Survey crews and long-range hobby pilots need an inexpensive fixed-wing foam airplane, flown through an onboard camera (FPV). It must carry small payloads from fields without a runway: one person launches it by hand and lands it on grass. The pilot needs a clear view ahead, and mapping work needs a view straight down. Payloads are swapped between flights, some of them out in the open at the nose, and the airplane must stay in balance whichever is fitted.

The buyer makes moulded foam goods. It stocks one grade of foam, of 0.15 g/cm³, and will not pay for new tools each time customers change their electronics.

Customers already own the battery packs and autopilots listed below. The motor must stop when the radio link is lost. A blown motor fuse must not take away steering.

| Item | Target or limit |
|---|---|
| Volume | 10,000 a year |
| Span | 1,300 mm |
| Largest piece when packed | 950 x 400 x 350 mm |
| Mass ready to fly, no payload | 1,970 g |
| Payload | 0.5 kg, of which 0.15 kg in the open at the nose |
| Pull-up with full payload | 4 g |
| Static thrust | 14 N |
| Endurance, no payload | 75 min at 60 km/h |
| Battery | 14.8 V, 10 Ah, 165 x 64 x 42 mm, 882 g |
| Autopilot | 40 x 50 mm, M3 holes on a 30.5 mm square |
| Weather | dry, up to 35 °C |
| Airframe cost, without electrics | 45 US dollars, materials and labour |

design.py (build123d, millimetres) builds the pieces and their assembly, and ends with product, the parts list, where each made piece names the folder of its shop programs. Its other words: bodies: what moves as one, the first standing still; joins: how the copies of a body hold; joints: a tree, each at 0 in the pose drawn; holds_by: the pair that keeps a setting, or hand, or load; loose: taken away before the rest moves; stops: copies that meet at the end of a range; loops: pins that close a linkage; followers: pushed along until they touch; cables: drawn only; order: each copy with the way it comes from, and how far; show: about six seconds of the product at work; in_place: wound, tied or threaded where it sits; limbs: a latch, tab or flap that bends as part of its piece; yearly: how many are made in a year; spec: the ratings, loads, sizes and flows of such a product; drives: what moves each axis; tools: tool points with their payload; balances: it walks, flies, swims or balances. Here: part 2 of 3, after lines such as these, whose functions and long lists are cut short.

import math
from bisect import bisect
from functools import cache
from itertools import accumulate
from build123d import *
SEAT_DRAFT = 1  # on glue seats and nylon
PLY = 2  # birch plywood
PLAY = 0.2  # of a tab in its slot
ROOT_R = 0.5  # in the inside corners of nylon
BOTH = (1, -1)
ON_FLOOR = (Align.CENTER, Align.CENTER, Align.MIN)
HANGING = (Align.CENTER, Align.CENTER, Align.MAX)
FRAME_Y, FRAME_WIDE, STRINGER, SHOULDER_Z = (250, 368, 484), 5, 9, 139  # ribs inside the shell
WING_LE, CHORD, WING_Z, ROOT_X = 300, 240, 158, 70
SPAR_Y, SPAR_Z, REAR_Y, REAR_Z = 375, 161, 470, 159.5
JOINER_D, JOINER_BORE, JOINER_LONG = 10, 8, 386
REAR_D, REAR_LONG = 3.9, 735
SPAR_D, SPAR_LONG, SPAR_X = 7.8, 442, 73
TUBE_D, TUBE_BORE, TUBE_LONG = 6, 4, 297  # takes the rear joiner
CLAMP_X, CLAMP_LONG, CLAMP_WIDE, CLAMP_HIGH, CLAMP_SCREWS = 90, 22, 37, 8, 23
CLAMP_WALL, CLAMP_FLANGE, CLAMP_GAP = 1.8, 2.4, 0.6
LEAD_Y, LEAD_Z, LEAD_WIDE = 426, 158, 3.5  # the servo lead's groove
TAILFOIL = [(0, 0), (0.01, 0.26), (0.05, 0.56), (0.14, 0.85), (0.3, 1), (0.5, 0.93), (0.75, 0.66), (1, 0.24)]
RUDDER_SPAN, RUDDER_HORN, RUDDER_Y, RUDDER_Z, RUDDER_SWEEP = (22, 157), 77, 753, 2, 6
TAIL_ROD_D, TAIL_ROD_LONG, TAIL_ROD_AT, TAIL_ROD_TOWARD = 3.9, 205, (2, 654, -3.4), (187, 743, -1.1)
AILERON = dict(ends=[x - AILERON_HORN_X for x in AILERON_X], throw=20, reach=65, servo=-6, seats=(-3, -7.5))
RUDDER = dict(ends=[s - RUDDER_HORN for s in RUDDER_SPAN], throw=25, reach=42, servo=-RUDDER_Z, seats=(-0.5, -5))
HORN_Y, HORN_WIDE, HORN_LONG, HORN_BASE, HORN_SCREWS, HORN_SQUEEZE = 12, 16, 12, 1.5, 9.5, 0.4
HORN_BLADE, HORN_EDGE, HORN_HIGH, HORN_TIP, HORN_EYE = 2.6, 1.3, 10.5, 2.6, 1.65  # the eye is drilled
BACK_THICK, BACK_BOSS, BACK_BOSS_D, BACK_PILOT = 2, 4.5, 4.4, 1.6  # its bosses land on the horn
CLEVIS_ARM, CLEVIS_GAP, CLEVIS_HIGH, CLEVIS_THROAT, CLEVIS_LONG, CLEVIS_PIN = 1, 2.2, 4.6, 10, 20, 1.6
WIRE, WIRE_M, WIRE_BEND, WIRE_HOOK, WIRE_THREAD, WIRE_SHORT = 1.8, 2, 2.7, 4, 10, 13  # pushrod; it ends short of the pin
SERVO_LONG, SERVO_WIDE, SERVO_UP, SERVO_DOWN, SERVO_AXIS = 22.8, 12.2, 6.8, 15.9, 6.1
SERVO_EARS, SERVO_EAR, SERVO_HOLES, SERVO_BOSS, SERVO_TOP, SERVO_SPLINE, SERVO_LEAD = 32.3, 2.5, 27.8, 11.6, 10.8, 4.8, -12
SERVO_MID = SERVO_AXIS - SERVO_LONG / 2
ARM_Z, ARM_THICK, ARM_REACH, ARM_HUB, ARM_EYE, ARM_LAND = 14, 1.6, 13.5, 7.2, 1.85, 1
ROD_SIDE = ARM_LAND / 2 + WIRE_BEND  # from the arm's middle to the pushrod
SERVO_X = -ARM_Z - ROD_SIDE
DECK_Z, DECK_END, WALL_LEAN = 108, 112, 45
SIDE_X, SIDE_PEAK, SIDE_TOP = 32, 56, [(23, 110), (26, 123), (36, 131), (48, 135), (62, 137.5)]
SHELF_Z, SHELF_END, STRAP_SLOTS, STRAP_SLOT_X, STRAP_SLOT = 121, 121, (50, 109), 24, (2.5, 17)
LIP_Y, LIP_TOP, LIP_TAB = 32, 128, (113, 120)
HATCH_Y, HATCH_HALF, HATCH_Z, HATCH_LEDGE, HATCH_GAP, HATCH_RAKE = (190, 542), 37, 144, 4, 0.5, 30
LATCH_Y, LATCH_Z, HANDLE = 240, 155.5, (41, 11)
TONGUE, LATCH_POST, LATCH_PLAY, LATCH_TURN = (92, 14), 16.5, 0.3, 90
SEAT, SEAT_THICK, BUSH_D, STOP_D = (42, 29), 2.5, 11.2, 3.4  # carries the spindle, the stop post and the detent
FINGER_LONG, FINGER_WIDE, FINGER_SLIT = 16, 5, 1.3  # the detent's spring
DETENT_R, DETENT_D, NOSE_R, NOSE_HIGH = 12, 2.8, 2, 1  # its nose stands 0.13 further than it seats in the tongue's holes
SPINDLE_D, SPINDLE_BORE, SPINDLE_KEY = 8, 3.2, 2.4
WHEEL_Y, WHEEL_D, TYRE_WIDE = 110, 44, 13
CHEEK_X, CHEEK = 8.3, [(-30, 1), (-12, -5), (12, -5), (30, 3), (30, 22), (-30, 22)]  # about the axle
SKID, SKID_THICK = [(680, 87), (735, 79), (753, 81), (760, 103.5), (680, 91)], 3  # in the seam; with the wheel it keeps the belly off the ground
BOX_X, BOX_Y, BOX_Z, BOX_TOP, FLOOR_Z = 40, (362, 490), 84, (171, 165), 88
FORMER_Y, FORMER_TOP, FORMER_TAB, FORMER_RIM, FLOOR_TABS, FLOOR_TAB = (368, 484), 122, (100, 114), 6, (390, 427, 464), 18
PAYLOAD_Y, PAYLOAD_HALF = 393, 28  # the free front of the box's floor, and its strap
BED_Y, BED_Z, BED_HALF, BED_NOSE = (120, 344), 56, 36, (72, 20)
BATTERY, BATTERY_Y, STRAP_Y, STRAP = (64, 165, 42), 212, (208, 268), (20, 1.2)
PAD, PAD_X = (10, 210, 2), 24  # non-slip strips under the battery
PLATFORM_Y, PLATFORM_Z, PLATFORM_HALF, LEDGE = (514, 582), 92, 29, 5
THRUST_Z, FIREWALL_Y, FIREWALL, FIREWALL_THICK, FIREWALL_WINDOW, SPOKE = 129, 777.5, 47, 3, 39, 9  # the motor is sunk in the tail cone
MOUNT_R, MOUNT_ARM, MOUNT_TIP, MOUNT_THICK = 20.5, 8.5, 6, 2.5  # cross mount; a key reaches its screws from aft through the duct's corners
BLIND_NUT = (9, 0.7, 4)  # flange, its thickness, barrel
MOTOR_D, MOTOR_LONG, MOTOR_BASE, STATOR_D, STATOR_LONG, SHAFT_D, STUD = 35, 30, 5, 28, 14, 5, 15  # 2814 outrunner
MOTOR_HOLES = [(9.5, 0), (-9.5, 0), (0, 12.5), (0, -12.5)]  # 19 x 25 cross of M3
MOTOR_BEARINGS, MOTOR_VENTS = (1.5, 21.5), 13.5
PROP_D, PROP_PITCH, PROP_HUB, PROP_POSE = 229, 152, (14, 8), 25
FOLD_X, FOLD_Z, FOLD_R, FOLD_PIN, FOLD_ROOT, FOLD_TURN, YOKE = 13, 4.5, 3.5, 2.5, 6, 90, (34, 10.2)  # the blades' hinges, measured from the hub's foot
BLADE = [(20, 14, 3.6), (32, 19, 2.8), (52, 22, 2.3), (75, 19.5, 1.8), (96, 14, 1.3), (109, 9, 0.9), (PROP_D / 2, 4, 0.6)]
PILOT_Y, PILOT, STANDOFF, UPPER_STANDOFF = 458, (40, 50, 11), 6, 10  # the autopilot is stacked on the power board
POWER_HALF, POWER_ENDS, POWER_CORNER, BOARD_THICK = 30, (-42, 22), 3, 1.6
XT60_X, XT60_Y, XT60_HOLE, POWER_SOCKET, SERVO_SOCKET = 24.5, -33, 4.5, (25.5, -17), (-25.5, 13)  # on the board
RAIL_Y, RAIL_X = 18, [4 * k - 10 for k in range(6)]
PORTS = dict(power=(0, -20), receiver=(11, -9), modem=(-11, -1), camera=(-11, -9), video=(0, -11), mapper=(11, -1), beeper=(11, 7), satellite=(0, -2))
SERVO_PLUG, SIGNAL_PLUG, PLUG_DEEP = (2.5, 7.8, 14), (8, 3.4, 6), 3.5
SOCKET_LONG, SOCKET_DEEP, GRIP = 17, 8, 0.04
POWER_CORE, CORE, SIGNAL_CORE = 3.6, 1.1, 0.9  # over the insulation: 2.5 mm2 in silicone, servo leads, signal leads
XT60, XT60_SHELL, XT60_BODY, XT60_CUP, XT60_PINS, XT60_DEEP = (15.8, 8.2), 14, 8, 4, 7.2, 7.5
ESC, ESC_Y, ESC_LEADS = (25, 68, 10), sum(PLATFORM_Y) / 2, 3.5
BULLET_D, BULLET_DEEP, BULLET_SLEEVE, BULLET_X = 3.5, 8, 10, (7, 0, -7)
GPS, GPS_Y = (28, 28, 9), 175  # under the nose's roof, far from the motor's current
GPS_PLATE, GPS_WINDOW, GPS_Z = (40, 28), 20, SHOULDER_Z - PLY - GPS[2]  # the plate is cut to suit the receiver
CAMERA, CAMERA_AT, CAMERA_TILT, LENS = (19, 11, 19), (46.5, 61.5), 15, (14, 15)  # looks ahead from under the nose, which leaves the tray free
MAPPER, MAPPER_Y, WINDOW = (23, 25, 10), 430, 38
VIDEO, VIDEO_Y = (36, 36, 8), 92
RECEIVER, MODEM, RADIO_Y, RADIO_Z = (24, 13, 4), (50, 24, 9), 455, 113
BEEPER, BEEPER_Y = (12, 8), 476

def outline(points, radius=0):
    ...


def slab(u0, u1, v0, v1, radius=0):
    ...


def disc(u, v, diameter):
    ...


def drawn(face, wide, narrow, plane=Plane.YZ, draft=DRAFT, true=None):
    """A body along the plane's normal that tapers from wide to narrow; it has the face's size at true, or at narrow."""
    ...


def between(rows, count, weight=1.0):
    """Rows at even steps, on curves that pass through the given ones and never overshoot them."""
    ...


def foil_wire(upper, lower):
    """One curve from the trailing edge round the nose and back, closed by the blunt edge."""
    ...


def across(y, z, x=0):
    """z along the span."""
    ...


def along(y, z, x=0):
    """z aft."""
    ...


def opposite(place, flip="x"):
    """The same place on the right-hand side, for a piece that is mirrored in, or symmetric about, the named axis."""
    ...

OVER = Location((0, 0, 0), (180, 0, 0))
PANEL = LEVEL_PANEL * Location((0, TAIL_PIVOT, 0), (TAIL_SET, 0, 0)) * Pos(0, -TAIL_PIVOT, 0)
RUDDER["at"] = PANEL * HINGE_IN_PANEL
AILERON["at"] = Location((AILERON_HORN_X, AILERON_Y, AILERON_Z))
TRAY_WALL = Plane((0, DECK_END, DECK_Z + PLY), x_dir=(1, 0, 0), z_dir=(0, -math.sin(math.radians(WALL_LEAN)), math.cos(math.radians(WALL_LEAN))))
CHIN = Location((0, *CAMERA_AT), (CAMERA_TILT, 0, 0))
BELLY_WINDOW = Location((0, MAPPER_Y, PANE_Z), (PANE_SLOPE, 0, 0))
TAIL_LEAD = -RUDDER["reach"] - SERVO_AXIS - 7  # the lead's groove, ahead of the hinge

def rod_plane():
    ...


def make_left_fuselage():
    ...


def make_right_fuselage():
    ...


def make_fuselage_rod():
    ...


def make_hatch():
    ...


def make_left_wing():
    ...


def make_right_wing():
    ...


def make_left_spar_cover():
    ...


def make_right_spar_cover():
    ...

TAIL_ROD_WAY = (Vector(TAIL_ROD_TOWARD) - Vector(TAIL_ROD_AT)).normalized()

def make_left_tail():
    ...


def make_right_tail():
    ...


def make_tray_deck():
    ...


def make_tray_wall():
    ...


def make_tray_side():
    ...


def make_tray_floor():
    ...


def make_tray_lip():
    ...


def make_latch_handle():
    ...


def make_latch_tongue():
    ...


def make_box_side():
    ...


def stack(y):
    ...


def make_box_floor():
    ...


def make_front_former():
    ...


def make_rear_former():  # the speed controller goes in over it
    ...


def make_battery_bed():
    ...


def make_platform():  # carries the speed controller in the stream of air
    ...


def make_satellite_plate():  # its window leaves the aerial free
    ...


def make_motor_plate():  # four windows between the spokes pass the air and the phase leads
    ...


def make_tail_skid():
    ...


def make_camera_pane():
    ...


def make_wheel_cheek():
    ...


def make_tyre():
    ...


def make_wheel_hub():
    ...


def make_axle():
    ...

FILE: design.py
def clamp_bore():
    with BuildPart() as bore:
        with Locations(across(0, 0)):
            Cylinder(JOINER_D / 2, CLAMP_LONG + 2)
            for end in BOTH:  # lead-in for the joiner
                with Locations(Location((0, 0, end * (CLAMP_LONG / 2 + 0.2)), (90 - end * 90, 0, 0))):
                    Cone(JOINER_D / 2, JOINER_D / 2 + 0.7, 0.7, align=HANGING)
    return bore.part


def spindle_pins():
    """The bore, drafted from both ends."""
    return [drawn(disc(0, 0, SPINDLE_BORE), end, LATCH_POST / 2, Plane.XY, SEAT_DRAFT) for end in (-PLY, LATCH_POST + PLY)]


def make_latch_spindle():  # its keys are crossed: handle along x, tongue along y
    top = SPINDLE_D / 2 - 0.25
    with BuildPart() as spindle:
        Cone(SPINDLE_D / 2, top, LATCH_POST, align=ON_FLOOR)
        for z, turn, way in ((LATCH_POST, 0, 1), (0, 90, -1)):
            with BuildSketch(Plane.XY.offset(z)):
                Rectangle(SPINDLE_D, SPINDLE_KEY, rotation=turn)
                Circle(top, mode=Mode.INTERSECT)
            extrude(amount=way * (PLY - 0.3))  # short of the plywood's face, which the screw clamps
        add(spindle_pins(), mode=Mode.SUBTRACT)
    return spindle.part


STOP_AT = -(TONGUE[1] + STOP_D) / 2  # in x and y: the post meets one arm of the tongue when it is open, the other when it is locked


def seat_bore():
    """Follows the spindle's taper."""
    with BuildPart() as bore:
        Cone((SPINDLE_D + 0.25) / 2, (SPINDLE_D - 0.25) / 2, LATCH_POST - LATCH_PLAY, align=ON_FLOOR)
    return bore.part


def make_latch_seat():  # its underside on z = 0
    inner = DETENT_R - FINGER_WIDE / 2
    with BuildPart() as seat:
        with BuildSketch():
            RectangleRounded(*SEAT, 2)
            add([slab(-FINGER_LONG, SEAT[0], inner - FINGER_SLIT, inner, 0.6), slab(FINGER_WIDE / 2, SEAT[0], inner - FINGER_SLIT, SEAT[1])], mode=Mode.SUBTRACT)
        extrude(amount=SEAT_THICK)
        Cone(BUSH_D / 2, BUSH_D / 2 - 0.25, LATCH_POST - LATCH_PLAY, align=ON_FLOOR)
        add(seat_bore(), mode=Mode.SUBTRACT)
        with Locations((STOP_AT, STOP_AT, 0)):
            Cylinder(STOP_D / 2, LATCH_PLAY + PLY, align=HANGING)
        with Locations((0, DETENT_R, NOSE_R - NOSE_HIGH)):  # the nose, which meets a hole's edge at 45 degrees
            Sphere(NOSE_R, arc_size2=math.degrees(math.asin(NOSE_HIGH / NOSE_R - 1)), align=None)
    return seat.part


def make_clamp_saddle():
    foot, wall = CLAMP_GAP / 2, CLAMP_WALL
    with BuildPart() as hollow:
        add(drawn(slab(wall - CLAMP_LONG / 2, CLAMP_LONG / 2 - wall, wall - CLAMP_WIDE / 2, CLAMP_WIDE / 2 - wall, 1.2), CLAMP_HIGH + 1, foot + wall, Plane.XY, SEAT_DRAFT))
        with Locations(across(0, 0)):
            Cylinder(JOINER_D / 2 + wall, CLAMP_LONG, mode=Mode.SUBTRACT)
        with GridLocations(0, CLAMP_SCREWS, 1, 2):
            Cone(3.1, 2.9, CLAMP_HIGH + 2, align=ON_FLOOR, mode=Mode.SUBTRACT)  # screw bosses
        fillet(hollow.edges().filter_by(lambda edge: edge.bounding_box().max.Z < CLAMP_HIGH), ROOT_R)
    with BuildPart() as saddle:
        with BuildSketch(Plane.XY.offset(foot)):
            RectangleRounded(CLAMP_LONG + 0.2, CLAMP_WIDE + 0.2, 2.5)
        extrude(amount=CLAMP_HIGH - foot, taper=SEAT_DRAFT)
        add([hollow.part, clamp_bore()], mode=Mode.SUBTRACT)
        with GridLocations(0, CLAMP_SCREWS, 1, 2):
            Hole(2.3 / 2)  # pilot for a 2.9 screw
    return saddle.part


def make_clamp_cap():
    foot, collar = CLAMP_GAP / 2, JOINER_D / 2 + CLAMP_FLANGE
    with BuildPart() as cap:
        with BuildSketch(Plane.YZ) as section:
            Circle(collar)
            Rectangle(CLAMP_WIDE + 2, 2 * (foot + CLAMP_FLANGE))
            fillet(section.vertices().filter_by_position(Axis.X, -collar, collar).filter_by(lambda corner: corner.Y > foot), 2 * ROOT_R)
        extrude(amount=CLAMP_LONG, both=True)
        with BuildSketch(Plane.XY.offset(foot)):
            RectangleRounded(CLAMP_LONG, CLAMP_WIDE, 2.5)
        extrude(amount=collar, taper=SEAT_DRAFT, mode=Mode.INTERSECT)
        with GridLocations(0, CLAMP_SCREWS, 1, 2):
            Hole(3.2 / 2)
        add(clamp_bore(), mode=Mode.SUBTRACT)
    return cap.part


HORN_FRONT = HORN_Y - HORN_LONG / 2


def make_horn(eye=HORN_EYE):  # its seat on z = 0, its pin under the hinge line
    with BuildPart() as horn:
        with BuildSketch():
            with Locations((0, HORN_Y)):
                RectangleRounded(HORN_WIDE, HORN_LONG, 2)
        extrude(amount=-HORN_BASE)
        with BuildSketch(Plane.YZ.offset(-HORN_BLADE / 2)):
            with BuildLine():
                Polyline((-HORN_TIP, -HORN_HIGH), (-HORN_TIP, 1.5 - HORN_HIGH), (HORN_FRONT, 0), (HORN_FRONT + HORN_LONG - 1, 0), (HORN_FRONT + HORN_LONG - 1, -HORN_BASE),
                         (HORN_TIP * 0.6, -HORN_HIGH - HORN_TIP * 0.8))
                RadiusArc((HORN_TIP * 0.6, -HORN_HIGH - HORN_TIP * 0.8), (-HORN_TIP, -HORN_HIGH), HORN_TIP)
            make_face()
        extrude(amount=HORN_BLADE, dir=(1, 0, 0))
        with BuildSketch(Plane.XZ):  # the blade tapers
            for side in BOTH:
                add(outline([(side * HORN_BLADE / 2, -HORN_BASE), (side * HORN_EDGE / 2, -HORN_HIGH - 3), (side * 2, -HORN_HIGH - 3), (side * 2, -HORN_BASE)]))
        extrude(amount=2 * HORN_LONG, both=True, mode=Mode.SUBTRACT)
        with Locations((0, HORN_Y)), GridLocations(HORN_SCREWS, 0, 2, 1):
            Cylinder(2.3 / 2, 3 * HORN_BASE, mode=Mode.SUBTRACT)
        if eye:
            with Locations(across(0, -HORN_HIGH)):
                Cylinder(eye / 2, 4, mode=Mode.SUBTRACT)
    return horn.part


def make_backplate():
    with BuildPart() as plate:
        with BuildSketch():
            RectangleRounded(HORN_WIDE, HORN_LONG, 2)
        extrude(amount=BACK_THICK, taper=SEAT_DRAFT)
        with GridLocations(HORN_SCREWS, 0, 2, 1):
            Cone(BACK_BOSS_D / 2 - 0.05, BACK_BOSS_D / 2, BACK_BOSS, align=HANGING)
        fillet([edge for wire in plate.faces().filter_by(Plane.XY).group_by(Axis.Z)[1][0].inner_wires() for edge in wire.edges()], ROOT_R)
        with GridLocations(HORN_SCREWS, 0, 2, 1):
            Hole(BACK_PILOT / 2)
    return plate.part


def rod_length(link):
    """From the servo arm's hole to the horn's."""
    return math.hypot(link["reach"], link["servo"] - ARM_REACH - link["seats"][1] + HORN_HIGH)


def pushrod(link):  # its Z-bend through the arm at y = 0
    with BuildPart() as rod:
        with BuildLine() as path:
            FilletPolyline((0, rod_length(link) - WIRE_SHORT), (0, 0), (-2 * ROD_SIDE, 0), (-2 * ROD_SIDE, -WIRE_BEND - WIRE_HOOK), radius=WIRE_BEND)
        with BuildSketch(Plane(path.line @ 0, z_dir=path.line % 0)):
            Circle(WIRE / 2)
        sweep()
        with Locations(along(rod_length(link) - WIRE_SHORT, 0)):
            Cylinder(WIRE_M / 2, WIRE_THREAD, align=HANGING)  # M2, rolled
    return rod.part


def make_aileron_pushrod():
    return pushrod(AILERON)


def make_tail_pushrod():
    return pushrod(RUDDER)



def tube(outside, bore, long):
    with BuildPart() as part:
        Cylinder(outside / 2, long, align=ON_FLOOR)
        chamfer(part.edges().filter_by(GeomType.CIRCLE), min(0.3, (outside - bore) / 8, long / 4))
        if bore:
            Cylinder(bore / 2, long, align=ON_FLOOR, mode=Mode.SUBTRACT)
    return part.part


def screw(d, long, head, high, pointed=False, socket=0):
    with BuildPart() as part:
        with BuildSketch(Plane.XZ):
            with BuildLine():
                tip = (0.2, 0.8 * d) if pointed else (0.38 * d, 0.12 * d)
                Polyline((0.3 * head, high), (0, high), (0, -long), (tip[0], -long), (d / 2, tip[1] - long), (d / 2, 0), (head / 2, 0), (head / 2, 0.3 * high))
                RadiusArc((head / 2, 0.3 * high), (0.3 * head, high), -0.4 * head)
            make_face()
        revolve(axis=Axis.Z)
        with BuildSketch(Plane.XY.offset(high)):
            if socket:
                RegularPolygon(socket / 2, 6, major_radius=False)
            else:
                Rectangle(0.5 * head, 0.12 * head)
                Rectangle(0.12 * head, 0.5 * head)
        extrude(amount=-0.6 * high, mode=Mode.SUBTRACT)
    return part.part


def make_lock_nut():  # ISO 10511 M3
    with BuildPart() as nut:
        with BuildSketch():
            RegularPolygon(5.5 / 2, 6, major_radius=False)
        extrude(amount=2.4)
        Cylinder(2.5, 4, align=ON_FLOOR)
        Cylinder(1.5, 4, align=ON_FLOOR, mode=Mode.SUBTRACT)
    return nut.part


def make_nut():  # ISO 4032 M3
    with BuildPart() as nut:
        with BuildSketch():
            RegularPolygon(5.5 / 2, 6, major_radius=False, rotation=30)
            Circle(1.5, mode=Mode.SUBTRACT)
        extrude(amount=2.4)
    return nut.part


def standoff(high):  # M3, 5.5 across flats, with a stud of 6
    with BuildPart() as part:
        with BuildSketch():
            RegularPolygon(5.5 / 2, 6, major_radius=False, rotation=30)
        extrude(amount=high)
        Cylinder(1.5, 6, align=HANGING)
        with Locations((0, 0, high)):
            Hole(1.5, high - 1)
    return part.part


def make_clevis():  # its pin along x, the pushrod toward -y; the pin is moulded on one arm and snaps through the other
    half = CLEVIS_GAP / 2 + CLEVIS_ARM
    with BuildPart() as clevis:
        with BuildSketch(Plane.YZ):
            with Locations(((CLEVIS_HIGH / 2 - CLEVIS_THROAT - 1.8) / 2, 0)):
                RectangleRounded(CLEVIS_THROAT + 1.8 + CLEVIS_HIGH / 2, CLEVIS_HIGH, 1.6)
        extrude(amount=half, both=True)
        with Locations(along(-CLEVIS_LONG, 0)):
            Cylinder(half - 0.1, CLEVIS_LONG - CLEVIS_THROAT, align=ON_FLOOR)
            Cylinder(WIRE_M / 2, CLEVIS_LONG - CLEVIS_THROAT + 1, align=ON_FLOOR, mode=Mode.SUBTRACT)  # M2
        Box(CLEVIS_GAP, 2 * CLEVIS_THROAT, 2 * CLEVIS_HIGH, mode=Mode.SUBTRACT)
        with Locations(across(0, 0)):
            Cylinder(CLEVIS_PIN / 2 + 0.03, half, align=ON_FLOOR, mode=Mode.SUBTRACT)
            Cylinder(CLEVIS_PIN / 2, 2 * half + 0.1)
        with Locations(across(0, 0, half + 0.05)):
            Cone(CLEVIS_PIN / 2 + 0.15, CLEVIS_PIN / 2 - 0.2, 0.7, align=ON_FLOOR)  # barb
    return clevis.part


def make_countersunk_screw():  # ISO 10642 M3 x 8
    with BuildPart() as part:
        with BuildSketch(Plane.XZ):
            Polygon((0, 0), (0, -8), (1.2, -8), (1.5, -7.7), (1.5, -1.86), (3.36, 0), align=None)
        revolve(axis=Axis.Z)
        with BuildSketch():
            RegularPolygon(2 / 2, 6, major_radius=False)
        extrude(amount=-1.2, mode=Mode.SUBTRACT)
    return part.part


def make_blind_nut():  # its flange bears on z = 0; its prongs are left off
    flange, thick, barrel = BLIND_NUT
    with BuildPart() as nut:
        Cylinder(flange / 2, thick, align=HANGING)
        Cylinder(barrel / 2, FIREWALL_THICK - 0.2, align=ON_FLOOR)
        Cylinder(1.5, 3 * FIREWALL_THICK, mode=Mode.SUBTRACT)
    return nut.part


def make_cross_mount():  # the motor stands on z = 0
    with BuildPart() as mount:
        with BuildSketch():
            with PolarLocations(0, 2, 0, 180):
                SlotOverall(2 * MOUNT_R + MOUNT_TIP, MOUNT_TIP)
                SlotOverall(MOTOR_D, MOUNT_ARM)
            Circle(MOUNT_ARM - 1)
            Circle(4, mode=Mode.SUBTRACT)
            with PolarLocations(MOUNT_R, 4):
                Circle(3.2 / 2, mode=Mode.SUBTRACT)
        extrude(amount=-MOUNT_THICK)
        with Locations(*[Pos(x, y, -MOUNT_THICK) * OVER for x, y in MOTOR_HOLES]):
            CounterSinkHole(3.2 / 2, 3.36, counter_sink_angle=90)
    return mount.part


def make_servo_case():
    with BuildPart() as case:
        with BuildSketch(Plane.XY.offset(-SERVO_DOWN)):
            with Locations((SERVO_MID, 0)):
                RectangleRounded(SERVO_LONG, SERVO_WIDE, 0.6)
        extrude(amount=SERVO_DOWN + SERVO_UP)
        for z in (SERVO_UP - 3.2, 5.7 - SERVO_DOWN):  # seams between lid, middle and floor
            with BuildSketch(Plane.XY.offset(z)):
                with Locations((SERVO_MID, 0)):
                    Rectangle(SERVO_LONG + 1, SERVO_WIDE + 1)
                    Rectangle(SERVO_LONG - 0.5, SERVO_WIDE - 0.5, mode=Mode.SUBTRACT)
            extrude(amount=0.25, mode=Mode.SUBTRACT)
        with BuildSketch():
            with Locations((SERVO_MID, 0)):
                RectangleRounded(SERVO_EARS, SERVO_WIDE, 1)
                with GridLocations(SERVO_HOLES, 0, 2, 1):
                    Circle(1, mode=Mode.SUBTRACT)
        extrude(amount=SERVO_EAR)
        with BuildSketch(Plane.XY.offset(SERVO_UP)):  # gear cover
            Circle(SERVO_BOSS / 2)
            with Locations((-6.6, 0)):
                Circle(2.8)
        extrude(amount=SERVO_TOP - SERVO_UP)
        with Locations((0, 0, SERVO_TOP)):
            Hole(SERVO_SPLINE / 2 + 0.05, 6)
    return case.part


def make_servo_output():
    with BuildPart() as shaft:
        with Locations((0, 0, SERVO_TOP - 5.9)):
            Cylinder(SERVO_SPLINE / 2, 8.9, align=ON_FLOOR)
    return shaft.part


def make_servo_arm():  # points to +y, with its screw
    low, top = SERVO_TOP + 0.3, ARM_Z + ARM_THICK / 2
    with BuildPart() as arm:
        with Locations((0, 0, low)):
            Cylinder(ARM_HUB / 2, top - low, align=ON_FLOOR)
            Cylinder(SERVO_SPLINE / 2, SERVO_TOP + 3 - low, align=ON_FLOOR, mode=Mode.SUBTRACT)
        with BuildSketch(Plane.XY.offset(top)):
            Polygon((2.8, 2), (2.2, ARM_REACH), (-2.2, ARM_REACH), (-2.8, 2), align=None)
            with Locations((0, ARM_REACH)):
                Circle(2.2)
                Circle(ARM_EYE / 2, mode=Mode.SUBTRACT)  # drilled out for the pushrod
            with Locations((0, ARM_REACH - 3), (0, ARM_REACH - 5.5)):
                Circle(0.5, mode=Mode.SUBTRACT)
            Circle(ARM_HUB / 2 - 0.5, mode=Mode.SUBTRACT)
        extrude(amount=-ARM_THICK)
        eye = arm.edges().filter_by(GeomType.CIRCLE).filter_by(lambda edge: abs(edge.radius - ARM_EYE / 2) < 0.01)
        chamfer(eye, (ARM_THICK - ARM_LAND) / 2)  # lets the Z-bend through
        with Locations((0, 0, top)):
            Cylinder(1.8, 1, align=ON_FLOOR)
    return arm.part


def make_motor_base():
    with BuildPart() as base:
        with BuildSketch():
            Circle(MOTOR_D / 2 - 1)
            with PolarLocations(MOTOR_VENTS + 0.5, 4, 45):
                Circle(5, mode=Mode.SUBTRACT)
            with Locations(*MOTOR_HOLES):
                Circle(1.5, mode=Mode.SUBTRACT)
        extrude(amount=MOTOR_BASE)
        Cylinder(7, MOTOR_BEARINGS[1] + 5, align=ON_FLOOR)  # bearing tube
        Cylinder(4.5, MOTOR_LONG, align=ON_FLOOR, mode=Mode.SUBTRACT)
        Cylinder(5.5, MOTOR_BEARINGS[0] + 5, align=ON_FLOOR, mode=Mode.SUBTRACT)
        with Locations((0, 0, MOTOR_BEARINGS[1])):
            Cylinder(5.5, 5, align=ON_FLOOR, mode=Mode.SUBTRACT)
    return base.part


def make_motor_stator():
    middle = MOTOR_LONG / 2 + 1.5
    with BuildPart() as stator:
        with Locations((0, 0, middle)):
            Cylinder(STATOR_D / 2, STATOR_LONG)
            Cylinder(STATOR_D / 2 - 1, STATOR_LONG + 6)  # the coils' ends
            Cylinder(7, MOTOR_LONG, mode=Mode.SUBTRACT)
            with PolarLocations(STATOR_D / 2 - 2, 12):
                Box(7, 1.2, MOTOR_LONG, mode=Mode.SUBTRACT)
    return stator.part


def make_motor_bell():
    lid = MOTOR_LONG - 3
    with BuildPart() as bell:
        with Locations((0, 0, MOTOR_BASE + 0.5)):
            Cylinder(MOTOR_D / 2, MOTOR_LONG - MOTOR_BASE - 1.5, align=ON_FLOOR)
            chamfer(bell.edges().sort_by(Axis.Z)[-1], 1)
            Cylinder(MOTOR_D / 2 - 1.4, lid - MOTOR_BASE - 0.5, align=ON_FLOOR, mode=Mode.SUBTRACT)
        with Locations((0, 0, MOTOR_LONG / 2 + 1.5)), PolarLocations(STATOR_D / 2 + 1.3, 14):
            Box(2, 4.6, STATOR_LONG)  # magnets
        with Locations((0, 0, MOTOR_LONG)):
            with PolarLocations(11.3, 6):
                Hole(3, 3.2)
            Cylinder(PROP_HUB[0] / 2, 3, align=HANGING)
        with BuildSketch(Plane.XZ):  # shaft, with its clip and its shoulder
            clip, shoulder = MOTOR_BEARINGS[0], MOTOR_BEARINGS[1] + 5
            Polygon((0, 0.3), (2.5, 0.3), (2.5, clip - 0.7), (3.6, clip - 0.7), (3.6, clip), (SHAFT_D / 2, clip), (SHAFT_D / 2, shoulder), (3.4, shoulder), (3.4, lid + 1),
                    (SHAFT_D / 2, lid + 1), (SHAFT_D / 2, MOTOR_LONG + STUD - 0.5), (SHAFT_D / 2 - 0.5, MOTOR_LONG + STUD), (0, MOTOR_LONG + STUD), align=None)
        revolve(axis=Axis.Z)
    return bell.part


def make_propeller_hub():  # a yoke, whose floor stops the blades when they are level and when they trail
    with BuildPart() as hub:
        Box(*YOKE, PROP_HUB[1], align=ON_FLOOR)
        with Locations((0, 0, FOLD_Z - FOLD_R)):
            Box(2 * YOKE[0], FOLD_ROOT + PLAY, PROP_HUB[1], align=ON_FLOOR, mode=Mode.SUBTRACT)
        with Locations(*[along(0, FOLD_Z, x * FOLD_X) for x in BOTH]):
            Cylinder(FOLD_PIN / 2, 2 * YOKE[1], mode=Mode.SUBTRACT)
        Cylinder(PROP_HUB[0] / 2, PROP_HUB[1], align=ON_FLOOR)
        Hole((SHAFT_D + 0.05) / 2)
    return hub.part


def make_propeller_blade():  # level, toward +x from the hub's axis
    def section(r, chord, thick):
        pitch = min(math.degrees(math.atan(PROP_PITCH / (2 * math.pi * r))), 18 + r * 0.55)
        place = Location((r, 0, FOLD_Z), (pitch, 0, 0))
        return Face(place * foil_wire(*([Vector(0, (u - 0.45) * chord, side * v * thick / 2) for u, v in TAILFOIL] for side in BOTH)))

    with BuildPart() as blade:
        loft([section(*row) for row in between(BLADE, 14)])
        with BuildSketch(Plane.XZ):  # the root; its cut corner lets it turn over the hub's floor
            add(outline([(FOLD_X + u * FOLD_R, FOLD_Z + v * FOLD_R) for u, v in ((0, -1), (2.8, -1), (2.8, 1), (-1, 1), (-1, 0), (-0.7, -0.7))]))
        extrude(amount=FOLD_ROOT / 2, both=True)
        with Locations(along(0, FOLD_Z, FOLD_X)):
            Cylinder(FOLD_PIN / 2 + 0.1, 2 * FOLD_ROOT, mode=Mode.SUBTRACT)
    return blade.part


def make_spinner_nut():
    with BuildPart() as nut:
        with BuildSketch(Plane.XZ):
            with BuildLine():
                Polyline((0, 14), (0, 8), (SHAFT_D / 2, 8), (SHAFT_D / 2, 0), (6, 0), (6, 2))
                RadiusArc((6, 2), (0, 14), -17)
            make_face()
        revolve(axis=Axis.Z)
        with Locations(across(0, 10)):
            Cylinder(1, 12, mode=Mode.SUBTRACT)  # for a tommy bar
    return nut.part


def pack(size, radius):
    """A sleeved or cased unit that stands on z = 0."""
    with BuildPart() as part:
        Box(*size, align=ON_FLOOR)
        fillet(part.edges().filter_by(Axis.Y), radius)
    return part.part


def strap(wide, high):
    """Closed round a section that stands on z = 0."""
    with BuildPart() as loop:
        with BuildSketch(Plane.XZ):
            with Locations((0, high / 2)):
                RectangleRounded(wide + 2 * STRAP[1], high + 2 * STRAP[1], STRAP[1] + 0.1)
                Rectangle(wide, high, mode=Mode.SUBTRACT)
        extrude(amount=STRAP[0] / 2, both=True)
    return loop.part


def make_speed_controller():
    wide, long, high = ESC
    with BuildPart() as esc:
        add(pack((wide, long, high - 3), 2))
        with Locations((0, 6, high - 3)), GridLocations(3.4, 0, 6, 1):
            Box(1.4, long - 26, 3, align=ON_FLOOR)  # heat sink
        with Locations(*[along(3 - long / 2, high - 4, x * 4.5) for x in BOTH]):
            Cylinder(4, 14, align=ON_FLOOR)  # capacitors
        with Locations(*[along(long / 2, ESC_LEADS, x) for x in BULLET_X]):
            Cylinder(BULLET_D / 2, BULLET_DEEP, align=HANGING, mode=Mode.SUBTRACT)  # sockets for the motor's leads
    return esc.part


def make_bullet_plug():
    with BuildPart() as bullet:
        Cylinder((BULLET_D + GRIP) / 2, BULLET_DEEP - 0.5, align=HANGING)
        Cylinder(BULLET_D / 2 - 0.5, BULLET_DEEP, align=HANGING, mode=Mode.SUBTRACT)
        for turn in (0, 90):  # four sprung fingers
            Box(2 * BULLET_D, 0.4, BULLET_DEEP, rotation=(0, 0, turn), align=HANGING, mode=Mode.SUBTRACT)
        Cylinder(2.6, BULLET_SLEEVE, align=ON_FLOOR)
    return bullet.part


def make_battery_pad():
    with BuildPart() as pad:
        Box(*PAD, align=ON_FLOOR)
    return pad.part


def xt60_outline(shrink=0):
    wide, high = XT60[0] / 2 - shrink, XT60[1] / 2 - shrink
    return outline([(-wide, -high), (wide - 2, -high), (wide, 2 - high), (wide, high - 2), (wide - 2, high), (-wide, high)])


def xt60_male():  # its mouth on z = 0, its solder cups upward
    with BuildPart() as shell:
        extrude(xt60_outline(), amount=XT60_SHELL)
        with GridLocations(XT60_PINS, 0, 2, 1):
            Cylinder(2.1, XT60_SHELL + XT60_CUP, align=ON_FLOOR)
        extrude(xt60_outline(1 + GRIP / 2), amount=XT60_DEEP, mode=Mode.SUBTRACT)
    return shell.part


def xt60_female():  # its shoulder on z = 0, its solder cups downward
    with BuildPart() as body:
        extrude(xt60_outline(1), amount=XT60_DEEP - 0.2)
        extrude(xt60_outline(), amount=-XT60_BODY)
        with GridLocations(XT60_PINS, 0, 2, 1):
            Cylinder(2.1, XT60_BODY + XT60_CUP, align=HANGING)
    return body.part


def make_power_board():
    with BuildPart() as board:
        with BuildSketch():
            add(slab(-POWER_HALF, POWER_HALF, *POWER_ENDS, POWER_CORNER))
            with Locations(*stack(0)):
                Circle(3.2 / 2, mode=Mode.SUBTRACT)
            with Locations((0, XT60_Y)), GridLocations(2 * XT60_X, XT60_PINS, 2, 2):
                Circle(XT60_HOLE / 2, mode=Mode.SUBTRACT)
        extrude(amount=BOARD_THICK)
    return board.part


def make_autopilot():
    high = PILOT[2]
    with BuildPart() as pilot:
        with BuildSketch():
            RectangleRounded(*PILOT[:2], 4)
        extrude(amount=high)
        chamfer(pilot.edges().group_by(Axis.Z)[-1], 1)
        with Locations(*stack(0)):
            Hole(3.2 / 2)
        with Locations(*[(x, y, high) for x, y in PORTS.values()]):
            Box(*SIGNAL_PLUG[:2], PLUG_DEEP, align=HANGING, mode=Mode.SUBTRACT)
        with Locations(*[(x, RAIL_Y, high) for x in RAIL_X]):
            Box(*SERVO_PLUG[:2], SOCKET_DEEP, align=HANGING, mode=Mode.SUBTRACT)
    return pilot.part


def plug(size):
    with BuildPart() as part:
        Box(size[0] + GRIP, size[1], size[2], align=ON_FLOOR)
        chamfer(part.edges().group_by(Axis.Z)[0], 0.3)
    return part.part


def make_servo_socket():  # its mouth on z = 0
    with BuildPart() as socket:
        Box(4, 10, SOCKET_LONG, align=HANGING)
        Box(*SERVO_PLUG[:2], SOCKET_DEEP, align=HANGING, mode=Mode.SUBTRACT)
    return socket.part


def module(size, base, top):
    """A small board with a can, patch aerial or heat sink on it."""
    with BuildPart() as part:
        with BuildSketch():
            RectangleRounded(*size[:2], 1.5)
        extrude(amount=base)
        with Locations((0, 0, base)):
            Box(*top, size[2] - base, align=ON_FLOOR)
    return part.part


def make_video_transmitter():
    with BuildPart() as video:
        add(module((*VIDEO[:2], 4), 3, (24, 24)))
        with Locations((0, 0, 4)), GridLocations(3.7, 0, 7, 1):
            Box(1.6, 24, VIDEO[2] - 4, align=ON_FLOOR)
        with Locations(along(-VIDEO[1] / 2 + 4, 5, 15)):
            Cylinder(2.5, 12, align=HANGING)  # aerial socket
    return video.part


def make_camera():  # looks toward -y
    with BuildPart() as camera:
        Box(*CAMERA)
        fillet(camera.edges().filter_by(Axis.Y), 2)
        with Locations(along(0, 0)):
            Cylinder(LENS[0] / 2 - 1, LENS[1] - 5, align=HANGING)
        with Locations(along(5 - LENS[1], 0)):
            Cylinder(LENS[0] / 2, 5, align=HANGING)
    return camera.part


def make_mapping_camera():
    with BuildPart() as camera:
        add(module(MAPPER, 7, (16, 16)))
        Cylinder(7, MAPPER[2] + 12, align=ON_FLOOR)
    return camera.part


# ---------------------------------------------------------------- where the pieces go

def pair(place, flip="x"):
    return [place, opposite(place, flip)]


def on_links(local, flip="x"):
    """Left aileron, right aileron, left ruddervator, right ruddervator."""
    return [place for link in (AILERON, RUDDER) for place in pair(link["at"] * local(link), flip)]


def servo_place(link):
    return Plane((SERVO_X, -link["reach"], link["servo"]), x_dir=(0, -1, 0), z_dir=(1, 0, 0)).location


def rod_place(link):
    rise = link["seats"][1] - HORN_HIGH - link["servo"] + ARM_REACH
    return Location((0, -link["reach"], link["servo"] - ARM_REACH), (math.degrees(math.atan2(rise, link["reach"])), 0, 0))


def clevis_place(link):
    return rod_place(link) * Pos(0, rod_length(link), 0)


def horn_screws(link):
    return [place for side in pair(link["at"]) for place in (side * Pos(x * HORN_SCREWS / 2, HORN_Y, link["seats"][1] - HORN_BASE) * OVER for x in BOTH)]


def upright(x):
    """A plywood piece that stands fore and aft, with its face at x."""
    return Plane.YZ.offset(x).location


def athwart(y):
    """A plywood piece that stands across, with its front at y."""
    return Plane.XZ.offset(-y - PLY).location


FLOOR_TOP, BED_TOP = FLOOR_Z + PLY, BED_Z + PLY
BOARD_Z, BATTERY_Z, ESC_Z = FLOOR_TOP + STANDOFF, BED_TOP + PAD[2], PLATFORM_Z + PLY + ESC_LEADS
BOARD_TOP = BOARD_Z + BOARD_THICK
PILOT_Z, PLUG_TOP = BOARD_TOP + UPPER_STANDOFF, BOARD_TOP + XT60_SHELL + XT60_BODY + XT60_CUP
PILOT_TOP = PILOT_Z + PILOT[2]
MOTOR = along(FIREWALL_Y + FIREWALL_THICK + MOUNT_THICK, THRUST_Z) * Rot(0, 0, 45)
ROTOR = MOTOR * Rot(0, 0, PROP_POSE - 45)
PROPELLER = ROTOR * Pos(0, 0, MOTOR_LONG)
BLADES = [PROPELLER * Rot(0, 0, turn) for turn in (0, 180)]
MOUNT_SCREWS = [MOTOR * Rot(0, 0, 90 * k) * Pos(MOUNT_R, 0, 0) for k in range(4)]
WHEEL = across(WHEEL_Y, WHEEL_D / 2)
CLAMPS = [Pos(x * CLAMP_X, SPAR_Y, SPAR_Z) for x in BOTH]
LATCH = Pos(0, LATCH_Y, LATCH_Z)
LATCH_SEAT = LATCH * Pos(0, 0, LATCH_PLAY - LATCH_POST)
BATTERY_JOINT = Location((-XT60_X, PILOT_Y + XT60_Y, BOARD_TOP + XT60_SHELL), (0, 0, 90)) * OVER
CONTROLLER_JOINT = Location((XT60_X, PILOT_Y + XT60_Y, BOARD_TOP + XT60_BODY), (0, 0, 90))
ROOT_SOCKET = across(LEAD_Y, LEAD_Z, ROOT_X)
TAIL_ROD = PANEL * Plane(TAIL_ROD_AT, z_dir=TAIL_ROD_WAY).location

if __name__ == "__main__":
    servo, servo_output, servo_arm = make_servo_case(), make_servo_output(), make_servo_arm()
    horn, backplate, clevis = make_horn(), make_backplate(), make_clevis()
    aileron_pushrod, tail_pushrod = make_aileron_pushrod(), make_tail_pushrod()
    horn_screw = screw(2, 8, 3.8, 1.7, True)
    fuselage_rod, tail_rod = make_fuselage_rod(), tube(TAIL_ROD_D, 0, TAIL_ROD_LONG)
    spar, rear_tube = tube(SPAR_D, 6.5, SPAR_LONG), tube(TUBE_D, TUBE_BORE, TUBE_LONG)
    saddle, cap, clamp_screw = make_clamp_saddle(), make_clamp_cap(), screw(2.9, 9.5, 5.5, 2.4, True)
    tray_side, box_side, cheek = make_tray_side(), make_box_side(), make_wheel_cheek()
    outer_ring, inner_ring = tube(11, 7.1, 5), tube(6.9, SHAFT_D, 5)
    propeller_blade, blade_pin = make_propeller_blade(), tube(FOLD_PIN + GRIP, 0, YOKE[1])
    motor_screw, mount_screw, blind_nut = make_countersunk_screw(), screw(3, 6, 5.5, 3, socket=2.5), make_blind_nut()
    lower_standoff, upper_standoff, nut, pilot_screw = standoff(STANDOFF), standoff(UPPER_STANDOFF), make_nut(), screw(3, 16, 5.6, 2.4)
    servo_plug, signal_plug, servo_socket = plug(SERVO_PLUG), plug(SIGNAL_PLUG), make_servo_socket()
    battery_strap, pad, bullet = strap(BATTERY[0], BATTERY[2] + PAD[2] + PLY), make_battery_pad(), make_bullet_plug()
    assembly = Compound(children=[
        Location() * make_left_fuselage(),  # Left fuselage-1
        Location() * make_right_fuselage(),  # Right fuselage-1
        *[place * fuselage_rod for place in pair(rod_plane().location, "z")],  # Fuselage rod
        Pos(0, 0, DECK_Z) * make_tray_deck(),  # Tray deck-1
        TRAY_WALL.offset(-PLY).location * make_tray_wall(),  # Tray wall-1
        *[upright(x) * tray_side for x in (SIDE_X, -SIDE_X - PLY)],  # Tray side
        Pos(0, 0, SHELF_Z) * make_tray_floor(),  # Tray floor-1
        athwart(LIP_Y) * make_tray_lip(),  # Tray lip-1
        Location() * make_hatch(),  # Hatch-1
        LATCH_SEAT * make_latch_seat(),  # Latch seat-1
        LATCH * make_latch_handle(),  # Latch handle-1
        LATCH * Pos(0, 0, -LATCH_POST) * make_latch_spindle(),  # Latch spindle-1
        LATCH * Pos(0, 0, -LATCH_POST - PLY) * Rot(0, 0, 90) * make_latch_tongue(),  # Latch tongue-1
        LATCH * Pos(0, 0, PLY) * screw(3, 25, 5.7, 1.65, socket=2),  # Latch screw-1
        LATCH * Pos(0, 0, -LATCH_POST - PLY) * OVER * make_lock_nut(),  # Lock nut-1
        WHEEL * make_tyre(),  # Tyre-1
        WHEEL * make_wheel_hub(),  # Wheel hub-1
        WHEEL * make_axle(),  # Axle-1
        *[Pos(0, WHEEL_Y, WHEEL_D / 2) * upright(x) * cheek for x in (CHEEK_X, -CHEEK_X - PLY)],  # Wheel cheek
        upright(-SKID_THICK / 2) * make_tail_skid(),  # Tail skid-1

        BELLY_WINDOW * make_camera_pane(),  # Camera pane-1
        *[upright(x) * box_side for x in (BOX_X, -BOX_X - PLY)],  # Box side
        Pos(0, 0, FLOOR_Z) * make_box_floor(),  # Box floor-1
        athwart(FORMER_Y[0]) * make_front_former(),  # Front former-1
        athwart(FORMER_Y[1]) * make_rear_former(),  # Rear former-1
        Pos(0, 0, BED_Z) * make_battery_bed(),  # Battery bed-1
        Pos(0, 0, PLATFORM_Z) * make_platform(),  # Platform-1
        along(FIREWALL_Y, THRUST_Z) * make_motor_plate(),  # Motor plate-1
        across(SPAR_Y, SPAR_Z, -JOINER_LONG / 2) * tube(JOINER_D, JOINER_BORE, JOINER_LONG),  # Front joiner-1
        across(REAR_Y, REAR_Z, -REAR_LONG / 2) * tube(REAR_D, 0, REAR_LONG),  # Rear joiner-1
        Location() * make_left_wing(),  # Left wing-1
        Location() * make_right_wing(),  # Right wing-1
        Location() * make_left_spar_cover(),  # Left spar cover-1
        Location() * make_right_spar_cover(),  # Right spar cover-1
        *[place * spar for place in pair(across(SPAR_Y, SPAR_Z, SPAR_X))],  # Wing spar
        *[place * rear_tube for place in pair(across(REAR_Y, REAR_Z, ROOT_X + 0.5))],  # Rear wing tube
        *[place * saddle for place in CLAMPS],  # Clamp saddle
        *[place * OVER * cap for place in CLAMPS],  # Clamp cap
        *[place * OVER * Pos(0, y * CLAMP_SCREWS / 2, CLAMP_GAP / 2 + CLAMP_FLANGE) * clamp_screw for place in CLAMPS for y in BOTH],  # Clamp screw
        RUDDER["at"] * make_left_tail(),  # Left tail-1
        opposite(RUDDER["at"]) * make_right_tail(),  # Right tail-1
        *[place * tail_rod for place in pair(TAIL_ROD)],  # Tail rod
        *[place * servo for place in on_links(servo_place, "y")],  # Servo
        *[place * servo_output for place in on_links(servo_place)],  # Servo output
        *[place * servo_arm for place in on_links(servo_place)],  # Servo arm
        *[place * aileron_pushrod for place in on_links(rod_place, "z")[:2]],  # Aileron pushrod
        *[place * tail_pushrod for place in on_links(rod_place, "z")[2:]],  # Tail pushrod
        *[place * clevis for place in on_links(clevis_place)],  # Clevis
        *[place * horn for place in on_links(lambda link: Pos(0, 0, link["seats"][1]))],  # Horn
        *[place * backplate for place in on_links(lambda link: Pos(0, HORN_Y, link["seats"][0]))],  # Backplate
        *[place * horn_screw for place in horn_screws(AILERON) + horn_screws(RUDDER)],  # Horn screw
        MOTOR * make_motor_base(),  # Motor base-1
        MOTOR * make_motor_stator(),  # Motor stator-1
        ROTOR * make_motor_bell(),  # Motor bell-1
        *[MOTOR * Pos(0, 0, z) * outer_ring for z in MOTOR_BEARINGS],  # Motor bearing outer ring
        *[MOTOR * Pos(0, 0, z) * inner_ring for z in MOTOR_BEARINGS],  # Motor bearing inner ring
        MOTOR * make_cross_mount(),  # Cross mount-1
        *[MOTOR * Pos(x, y, -MOUNT_THICK) * OVER * motor_screw for x, y in MOTOR_HOLES],  # Motor screw
        *[place * Pos(0, 0, -MOUNT_THICK - FIREWALL_THICK) * blind_nut for place in MOUNT_SCREWS],  # Blind nut
        *[place * mount_screw for place in MOUNT_SCREWS],  # Mount screw
        PROPELLER * make_propeller_hub(),  # Propeller hub-1
        *[place * propeller_blade for place in BLADES],  # Propeller blade
        *[place * along(-YOKE[1] / 2, FOLD_Z, FOLD_X) * blade_pin for place in BLADES],  # Blade pin
        ROTOR * Pos(0, 0, MOTOR_LONG + PROP_HUB[1]) * tube(10, 5.3, 1),  # Propeller washer-1
        ROTOR * Pos(0, 0, MOTOR_LONG + PROP_HUB[1] + 1) * make_spinner_nut(),  # Spinner nut-1
        Pos(0, ESC_Y, PLATFORM_Z + PLY) * make_speed_controller(),  # Speed controller-1
        *[along(ESC_Y + ESC[1] / 2, ESC_Z, x) * bullet for x in BULLET_X],  # Bullet plug
        *[Pos(x * PAD_X, sum(BED_Y) / 2, BED_TOP) * pad for x in BOTH],  # Battery pad
        Pos(0, BATTERY_Y, BATTERY_Z) * pack(BATTERY, 3),  # Battery-1
        *[Pos(0, y, BED_Z) * battery_strap for y in STRAP_Y],  # Battery strap
        Pos(0, PAYLOAD_Y, FLOOR_Z) * strap(2 * PAYLOAD_HALF, PLY),  # Payload strap-1
        BATTERY_JOINT * xt60_male(),  # Battery socket-1
        BATTERY_JOINT * xt60_female(),  # Battery plug-1
        CONTROLLER_JOINT * xt60_female(),  # Controller socket-1
        CONTROLLER_JOINT * xt60_male(),  # Controller plug-1
        Pos(0, PILOT_Y, BOARD_Z) * make_power_board(),  # Power board-1
        *[Pos(x, y, FLOOR_TOP) * lower_standoff for x, y in stack(PILOT_Y)],  # Standoff
        *[Pos(x, y, FLOOR_Z) * OVER * nut for x, y in stack(PILOT_Y)],  # Nut
        *[Pos(x, y, BOARD_TOP) * upper_standoff for x, y in stack(PILOT_Y)],  # Upper standoff
        Pos(0, PILOT_Y, PILOT_Z) * make_autopilot(),  # Autopilot-1
        *[Pos(x, y, PILOT_TOP) * pilot_screw for x, y in stack(PILOT_Y)],  # Autopilot screw
        *[Pos(x, PILOT_Y + y, PILOT_TOP - PLUG_DEEP) * signal_plug for x, y in PORTS.values()],  # Signal plug
        *[Pos(x, PILOT_Y + RAIL_Y, PILOT_TOP - SOCKET_DEEP) * servo_plug for x in RAIL_X],  # Servo plug
        *[place * Pos(0, 0, -SOCKET_DEEP) * servo_plug for place in pair(ROOT_SOCKET)],  # Servo plug
        *[place * servo_socket for place in pair(ROOT_SOCKET)],  # Servo socket
        Pos(BOX_X, RADIO_Y, RADIO_Z) * Rot(0, 0, 180) * upright(0) * module(RECEIVER, 2, (14, 9)),  # Receiver-1
        Pos(0, RADIO_Y, RADIO_Z) * upright(-BOX_X) * module(MODEM, 6, (30, 19)),  # Telemetry modem-1
        Pos(0, GPS_Y, SHOULDER_Z - PLY) * make_satellite_plate(),  # Satellite plate-1
        Pos(0, GPS_Y, GPS_Z) * module(GPS, 5, (25, 25)),  # Satellite receiver-1
        across(BEEPER_Y, RADIO_Z, BOX_X - BEEPER[1]) * tube(BEEPER[0], 0, BEEPER[1]),  # Beeper-1
        Pos(0, VIDEO_Y, BED_TOP) * make_video_transmitter(),  # Video transmitter-1
        CHIN * make_camera(),  # Flight camera-1
        Pos(0, MAPPER_Y, FLOOR_Z) * OVER * make_mapping_camera(),  # Mapping camera-1
    ])


# ---------------------------------------------------------------- the product

def at(place, *point):
    return [round(v, 3) for v in (place * Pos(*point)).position]


def way(place, *direction):
    return [round(v, 5) for v in (place * Pos(*direction)).position - place.position]


def copies(name, *numbers):
    return [f"{name}-{k}" for k in numbers]


def made(name, material, finish, **more):
    return {name: {"folder": name.lower().replace(" ", "_"), "material": material, "finish": finish, **more}}


def bought(name, what, material=None, finish=None, grams=None, **more):
    known = {"material": material, "finish": finish, "grams": grams}
    return {name: {"bought": what, **{key: value for key, value in known.items() if value}, **more}}


def thread(male, d, pitch, start, end, **hand):
    return {"male": male, "d": d, "pitch": pitch, "from": list(start), "to": list(end), **hand}


def put(names, direction=None, travel=20):
    names = [names] if isinstance(names, str) else names
    return {"put": names, "from": list(direction), "travel": travel} if direction else {"put": names}


def lead(d, finish, *points):
    return {"d": d, "finish": finish, "through": [["frame", list(point), list(direction)] for point, direction in points]}


def ribbon(colours, side, *points, d=SIGNAL_CORE, twist=0):
    """Cores side by side, one for each colour; the last lies toward the given side."""
    side, before, sides = Vector(side), Vector(points[0][1]).normalized(), []
    for _, direction in points:
        now = Vector(direction).normalized()
        side, before = side - (before + now) * (side.dot(now) / (1 + before.dot(now))), now
        sides.append(side.rotate(Axis((0, 0, 0), now), twist * len(sides) / (len(points) - 1)) * d)
    return [lead(d, f"{colour} plastic", *((at(Pos(point), *(aside * (k - (len(colours) - 1) / 2))), direction) for (point, direction), aside in zip(points, sides)))
            for k, colour in enumerate(colours)]


UP, DOWN, AFT, AHEAD, LEFT, RIGHT = (0, 0, 1), (0, 0, -1), (0, 1, 0), (0, -1, 0), (1, 0, 0), (-1, 0, 0)
HATCH_WAY = way(Rot(HATCH_RAKE, 0, 0), *UP)
SERVO = "hobby servo micro 13 g, metal gears, 5 V, 0.18 N m"
SERVO_STALL, SERVO_SPEED = 0.18, 600  # N m, degrees a second
OUTRUNNER = "brushless outrunner motor 2814, 1000 KV, 14.8 V 40 A, shaft 5 with left-hand thread"
FOLDING = "folding propeller 9 x 6, two blades on an aluminium yoke with steel pins, bore 5"
SUPPLY = ["black", "red"]  # ground and 5 V
SERVO_CORES, VIDEO_CORES, SERIAL_CORES = SUPPLY + ["orange"], SUPPLY + ["yellow"], SUPPLY + ["white", "green"]
FOAM = ["Left fuselage", "Right fuselage", "Hatch", "Left wing", "Right wing", "Left spar cover", "Right spar cover", "Left tail", "Right tail"]
PLYWOOD = [
    "Tray deck", "Tray wall", "Tray side", "Tray floor", "Tray lip", "Latch handle", "Latch tongue", "Wheel cheek",
    "Box side", "Box floor", "Front former", "Rear former", "Battery bed", "Platform", "Satellite plate", "Motor plate", "Tail skid",
]
PIECES = [
    *(made(name, "foam", "#e4e4e0 plastic") for name in FOAM),
    *(made(name, "plywood", "plywood") for name in PLYWOOD),
    *(made(name, "PA6", "white plastic") for name in ("Horn", "Backplate", "Wheel hub", "Latch spindle", "Latch seat")),
    *(made(name, "PA6", "black plastic") for name in ("Clamp saddle", "Clamp cap")),
    made("Camera pane", "PET", "clear"),
    *(made(name, "stainless spring steel 301", "stainless steel", threads=[thread(True, WIRE_M, 0.4, (0, end, 0), (0, end - WIRE_THREAD, 0))])
      for name, end in (("Aileron pushrod", rod_length(AILERON) - WIRE_SHORT), ("Tail pushrod", rod_length(RUDDER) - WIRE_SHORT))),
    made("Axle", "stainless steel 304", "stainless steel"),
    made("Tyre", "foam", "black rubber"),
    made("Power board", "FR4", "green plastic"),
    bought("Fuselage rod", "pultruded glass fibre rod 4.1 x 492", "glass fibre", "black plastic", 12.9),
    bought("Tail rod", "pultruded glass fibre rod 3.9 x 205", "glass fibre", "black plastic", 5),
    bought("Rear joiner", "pultruded glass fibre rod 3.9 x 735", "glass fibre", "black plastic", 18.9),
    bought("Front joiner", "carbon fibre tube 10 x 8 x 386", "carbon fibre", "black plastic", 16.6),
    bought("Wing spar", "glass fibre tube 7.8 x 6.5 x 442", "glass fibre", "black plastic", 12.6),
    bought("Rear wing tube", "carbon fibre tube 6 x 4 x 297", "carbon fibre", "black plastic", 7),
    bought("Servo", SERVO, "pa6, glass-filled", "#232c66 plastic", 12.7),
    bought("Servo output", SERVO, "brass", "brass", 0.7),
    bought("Servo arm", SERVO, "pom", "white plastic", 0.5),
    bought("Clevis", "nylon snap clevis M2, pin 1.6", "pa6", "white plastic", 0.3, flexible=True,  # a fingernail opens it, to be turned on the rod for trim
           threads=[thread(False, WIRE_M, 0.4, (0, -CLEVIS_LONG, 0), (0, -CLEVIS_THROAT, 0))]),
    bought("Cross mount", "cross mount for a 35 mm outrunner, 19 x 25, countersunk", "aluminium", "black anodised", 3.2),
    bought("Blind nut", "blind nut M3 for plywood, flange 9", "mild steel", "zinc steel", 0.4,
           threads=[thread(False, 3, 0.5, (0, 0, -BLIND_NUT[1]), (0, 0, FIREWALL_THICK - 0.2))]),
    bought("Motor base", OUTRUNNER, "aluminium 7075", "black anodised", 15, threads=[thread(False, 3, 0.5, (x, y, 0), (x, y, MOTOR_BASE)) for x, y in MOTOR_HOLES]),
    bought("Motor stator", OUTRUNNER, "copper on silicon steel", "copper", 47),
    bought("Motor bell", OUTRUNNER, "aluminium and steel", "grey anodised", 48, threads=[thread(True, SHAFT_D, 0.8, (0, 0, MOTOR_LONG + 4), (0, 0, MOTOR_LONG + STUD), left=True)]),
    bought("Motor bearing outer ring", OUTRUNNER, "bearing steel", "steel", 1.4),
    bought("Motor bearing inner ring", OUTRUNNER, "bearing steel", "steel", 0.6),
    bought("Propeller hub", FOLDING, "aluminium", "aluminium", 4.8),
    bought("Propeller blade", FOLDING, "pa6, glass-filled", "black plastic", 4),
    bought("Blade pin", FOLDING, "bearing steel", "steel", 0.4),
    bought("Spinner nut", "spinner nut M5, left-hand thread", "aluminium", "aluminium", 2.3, threads=[thread(False, SHAFT_D, 0.8, (0, 0, 0), (0, 0, 7), left=True)]),
    bought("Speed controller", "brushless speed controller 60 A, 14.8 V, limited to 40 A, with propeller brake and stall, low-voltage and over-heat cut-off", "circuit board in a sleeve", "#b02020 plastic", 43),
    bought("Battery", "lithium polymer battery pack 4S 14.8 V 10 Ah 25C, with balance lead", "cells in a sleeve", "#c8cacc plastic", 882),
    bought("Battery pad", "self-adhesive non-slip foam rubber strip 10 x 2 x 210", "foam", "black rubber", 1),
    bought("Battery strap", "hook-and-loop strap 20 x 300", "fabric", "black plastic", 4, flexible=True),
    bought("Payload strap", "hook-and-loop strap 20 x 250", "fabric", "black plastic", 3.3),  # its spare length is left off
    bought("Battery plug", "XT60 plug 60 A, female, keyed", "pa6", "yellow plastic", 4),
    bought("Battery socket", "XT60 board socket 60 A, male, keyed", "pa6", "yellow plastic", 3.3),
    bought("Controller plug", "XT60 plug 60 A, male, keyed", "pa6", "yellow plastic", 3.3),
    bought("Controller socket", "XT60 board socket 60 A, female, keyed", "pa6", "yellow plastic", 4),
    bought("Autopilot", "autopilot flight controller with gyros, accelerometers and barometer, 5 V 2 W", "circuit board in a case", "dark grey plastic", 30),
    bought("Receiver", "radio control receiver 2.4 GHz, 5 V 0.3 W", "circuit board", "green plastic", 3),
    bought("Telemetry modem", "telemetry radio modem 868 MHz, 5 V 0.5 W", "circuit board", "green plastic", 16),
    bought("Satellite receiver", "GPS receiver module with compass, 5 V 0.2 W", "circuit board", "#c9b28f plastic", 14),
    bought("Video transmitter", "video transmitter 5.8 GHz with aerial and heat sink, 5 V 1.5 W", "circuit board", "aluminium", 14),
    bought("Beeper", "beeper 5 V 0.1 W", "abs", "black plastic", 2),
    bought("Flight camera", "FPV camera 19 x 19, 120 degree lens, 5 V 0.6 W", "abs", "black plastic", 12),
    bought("Mapping camera", "camera module with its computer, 5 V 1 W", "circuit board", "black plastic", 20),
    bought("Servo plug", "servo plug, 3 pins at 2.54, keyed", "pa6", "black plastic", 0.4),
    bought("Servo socket", "servo extension socket, 3 pins at 2.54, keyed", "pa6", "black plastic", 0.6),
    bought("Signal plug", "JST-GH plug, 6 pins, keyed", "pa6", "white plastic", 0.2),
    bought("Bullet plug", "bullet plug 3.5, 50 A, in a sleeve", "brass", "black rubber", 0.7),
    *(bought(name, f"male-female hexagon standoff M3 x {high} + 6, 5.5 across flats, nylon", "pa6", "black plastic", grams,
             threads=[thread(True, 3, 0.5, (0, 0, -0.75), (0, 0, -6)), thread(False, 3, 0.5, (0, 0, high), (0, 0, 1))])
      for name, high, grams in (("Standoff", STANDOFF, 0.2), ("Upper standoff", UPPER_STANDOFF, 0.3))),
    bought("Latch screw", "ISO7380 M3x25", finish="blackened steel"),
    # The machine screws and nuts from here on are set with medium thread glue, which has no join of its own
    bought("Motor screw", "ISO10642 M3x8"),
    bought("Mount screw", "ISO4762 M3x6"),
    bought("Nut", "ISO4032 M3"),
    bought("Autopilot screw", "ISO7045 M3x16"),
    bought("Clamp screw", "TAPPING 2.9x9.5"),
    bought("Horn screw", "TAPPING 2x8"),
    bought("Lock nut", "ISO10511 M3"),
    bought("Propeller washer", "ISO7089 M5"),
]

# One entry for each control surface, in the order of on_links().
SURFACES = [
    dict(name=f"{side} {kind}", panel=f"{side.title()} {panel}-1", link=link, hinge=pair(link["at"])[k], sign=BOTH[k], number=first + k,
         rod=f"{part} pushrod-{k + 1}", screws=copies("Horn screw", 2 * (first + k) - 1, 2 * (first + k)))
    for kind, panel, part, link, first in (("aileron", "wing", "Aileron", AILERON, 1), ("ruddervator", "tail", "Tail", RUDDER, 3))
    for k, side in enumerate(("left", "right"))
]


def control(name, panel, link, hinge, sign, number, rod, screws):
    """Bodies, joints, drive, joins and assembly steps of one surface with its servo and linkage."""
    servo, output, arm, clevis, horn, plate = (f"{piece}-{number}" for piece in ("Servo", "Servo output", "Servo arm", "Clevis", "Horn", "Backplate"))
    axis, below, horn_z = way(hinge, 1, 0, 0), way(hinge, 0, 0, -1), link["seats"][1] - HORN_HIGH
    origin = hinge if link is AILERON else Location()
    inner, outer = sorted(sign * x for x in link["ends"])
    ratio = -horn_z / ARM_REACH
    return dict(
        bodies={f"{name} servo arm": [output, arm], f"{name} pushrod": [rod, clevis]},
        joints=[
            {"name": f"{name} servo", "type": "hinge", "on": "frame", "moves": f"{name} servo arm", "axis": axis, "range": [-35, 35],
             "at": at(hinge, sign * (SERVO_X + SERVO_TOP), -link["reach"], link["servo"])},
            {"name": f"{name} Z-bend", "type": "hinge", "on": f"{name} servo arm", "moves": f"{name} pushrod", "axis": axis,
             "at": at(hinge, -sign * ROD_SIDE, -link["reach"], link["servo"] - ARM_REACH)},
        ],
        limbs=[{"name": name, "of": panel, "box": [at(origin, inner, 0, -15), at(origin, outer, 45, 5)], "at": at(hinge, 0, 0, 0), "axis": axis,
                "range": [-link["throw"], link["throw"]], "with": [horn, plate, *screws]}],
        loops=[{"between": [f"{name} pushrod", name], "at": at(hinge, 0, 0, horn_z), "axis": axis}],
        drives=[{"joint": name, "by": [servo, output], "rated": round(SERVO_STALL * ratio / 3, 3), "peak": round(SERVO_STALL * ratio, 2), "speed": round(SERVO_SPEED / ratio)}],
        joins=[[servo, panel, "glue"]],  # hot glue, which lets go for a change of servo
        groups=[{"group": f"{name} drive", "steps": [  # the loose arm is wound over the Z-bend, and then goes on the servo's spline
            put(rod), {"put": [arm], "along": rod}, put([servo, output], way(hinge, -sign, 0, 0), 10), put(clevis, way(hinge * rod_place(link), 0, 1, 0), 12)]}],
        steps=[
            put(f"@{name} drive", below, 30),
            put(horn, below, 25),
            put(plate, way(hinge, 0, 0, 1), 10),
            put(screws, below, 15),
        ])


CONTROLS = [control(**surface) for surface in SURFACES]


def of_controls(key):
    return [entry for one in CONTROLS for entry in one[key]]


def port(name):
    x, y = PORTS[name]
    return (x, PILOT_Y + y, PILOT_TOP - PLUG_DEEP + SIGNAL_PLUG[2]), UP


def rail(k):
    return (RAIL_X[k], PILOT_Y + RAIL_Y, PILOT_TOP - SOCKET_DEEP + SERVO_PLUG[2]), DOWN


def on_board(x, y):
    return x, PILOT_Y + y, BOARD_TOP


def servo_leads(name, link, hinge, sign, **_):
    """From the servo, along its groove, to the autopilot's rail; a wing's lead parts at the root."""
    x, y, z, inward = SERVO_X + SERVO_LEAD, -link["reach"] - SERVO_AXIS, link["servo"], way(hinge, -sign, 0, 0)
    start = [(at(hinge, sign * x, y, z), way(hinge, 0, -1, 0)), (at(hinge, sign * (x - 7), y - 7, z), inward)]
    if link is AILERON:
        return [
            *ribbon(SERVO_CORES, inward, *start, ((sign * (ROOT_X - SOCKET_DEEP + SERVO_PLUG[2]), LEAD_Y, LEAD_Z), inward), d=CORE),
            *ribbon(SERVO_CORES, AFT, ((sign * (ROOT_X - SOCKET_LONG), LEAD_Y, LEAD_Z), inward), ((sign * 26, LEAD_Y, LEAD_Z - 2), (-sign, 0, -0.2)),
                    ((sign * 12, 442, 149), (-sign * 0.2, 1, -0.3)), ((sign * 10, 464, 141), (0, 1, -0.4)), rail(5 if sign > 0 else 0), d=CORE),
        ]
    return ribbon(SERVO_CORES, inward, *start, (at(hinge, sign * (-RUDDER_HORN - 2), TAIL_LEAD, z - 1), inward), ((sign * 19, 688, 139), (-sign, -0.2, -0.1)),
                  ((sign * 8, 660, 128), AHEAD), ((sign * 6, 560, 126), AHEAD), ((sign * 6, FORMER_Y[1] + 3, 135), AHEAD), rail(4 if sign > 0 else 1), d=CORE)
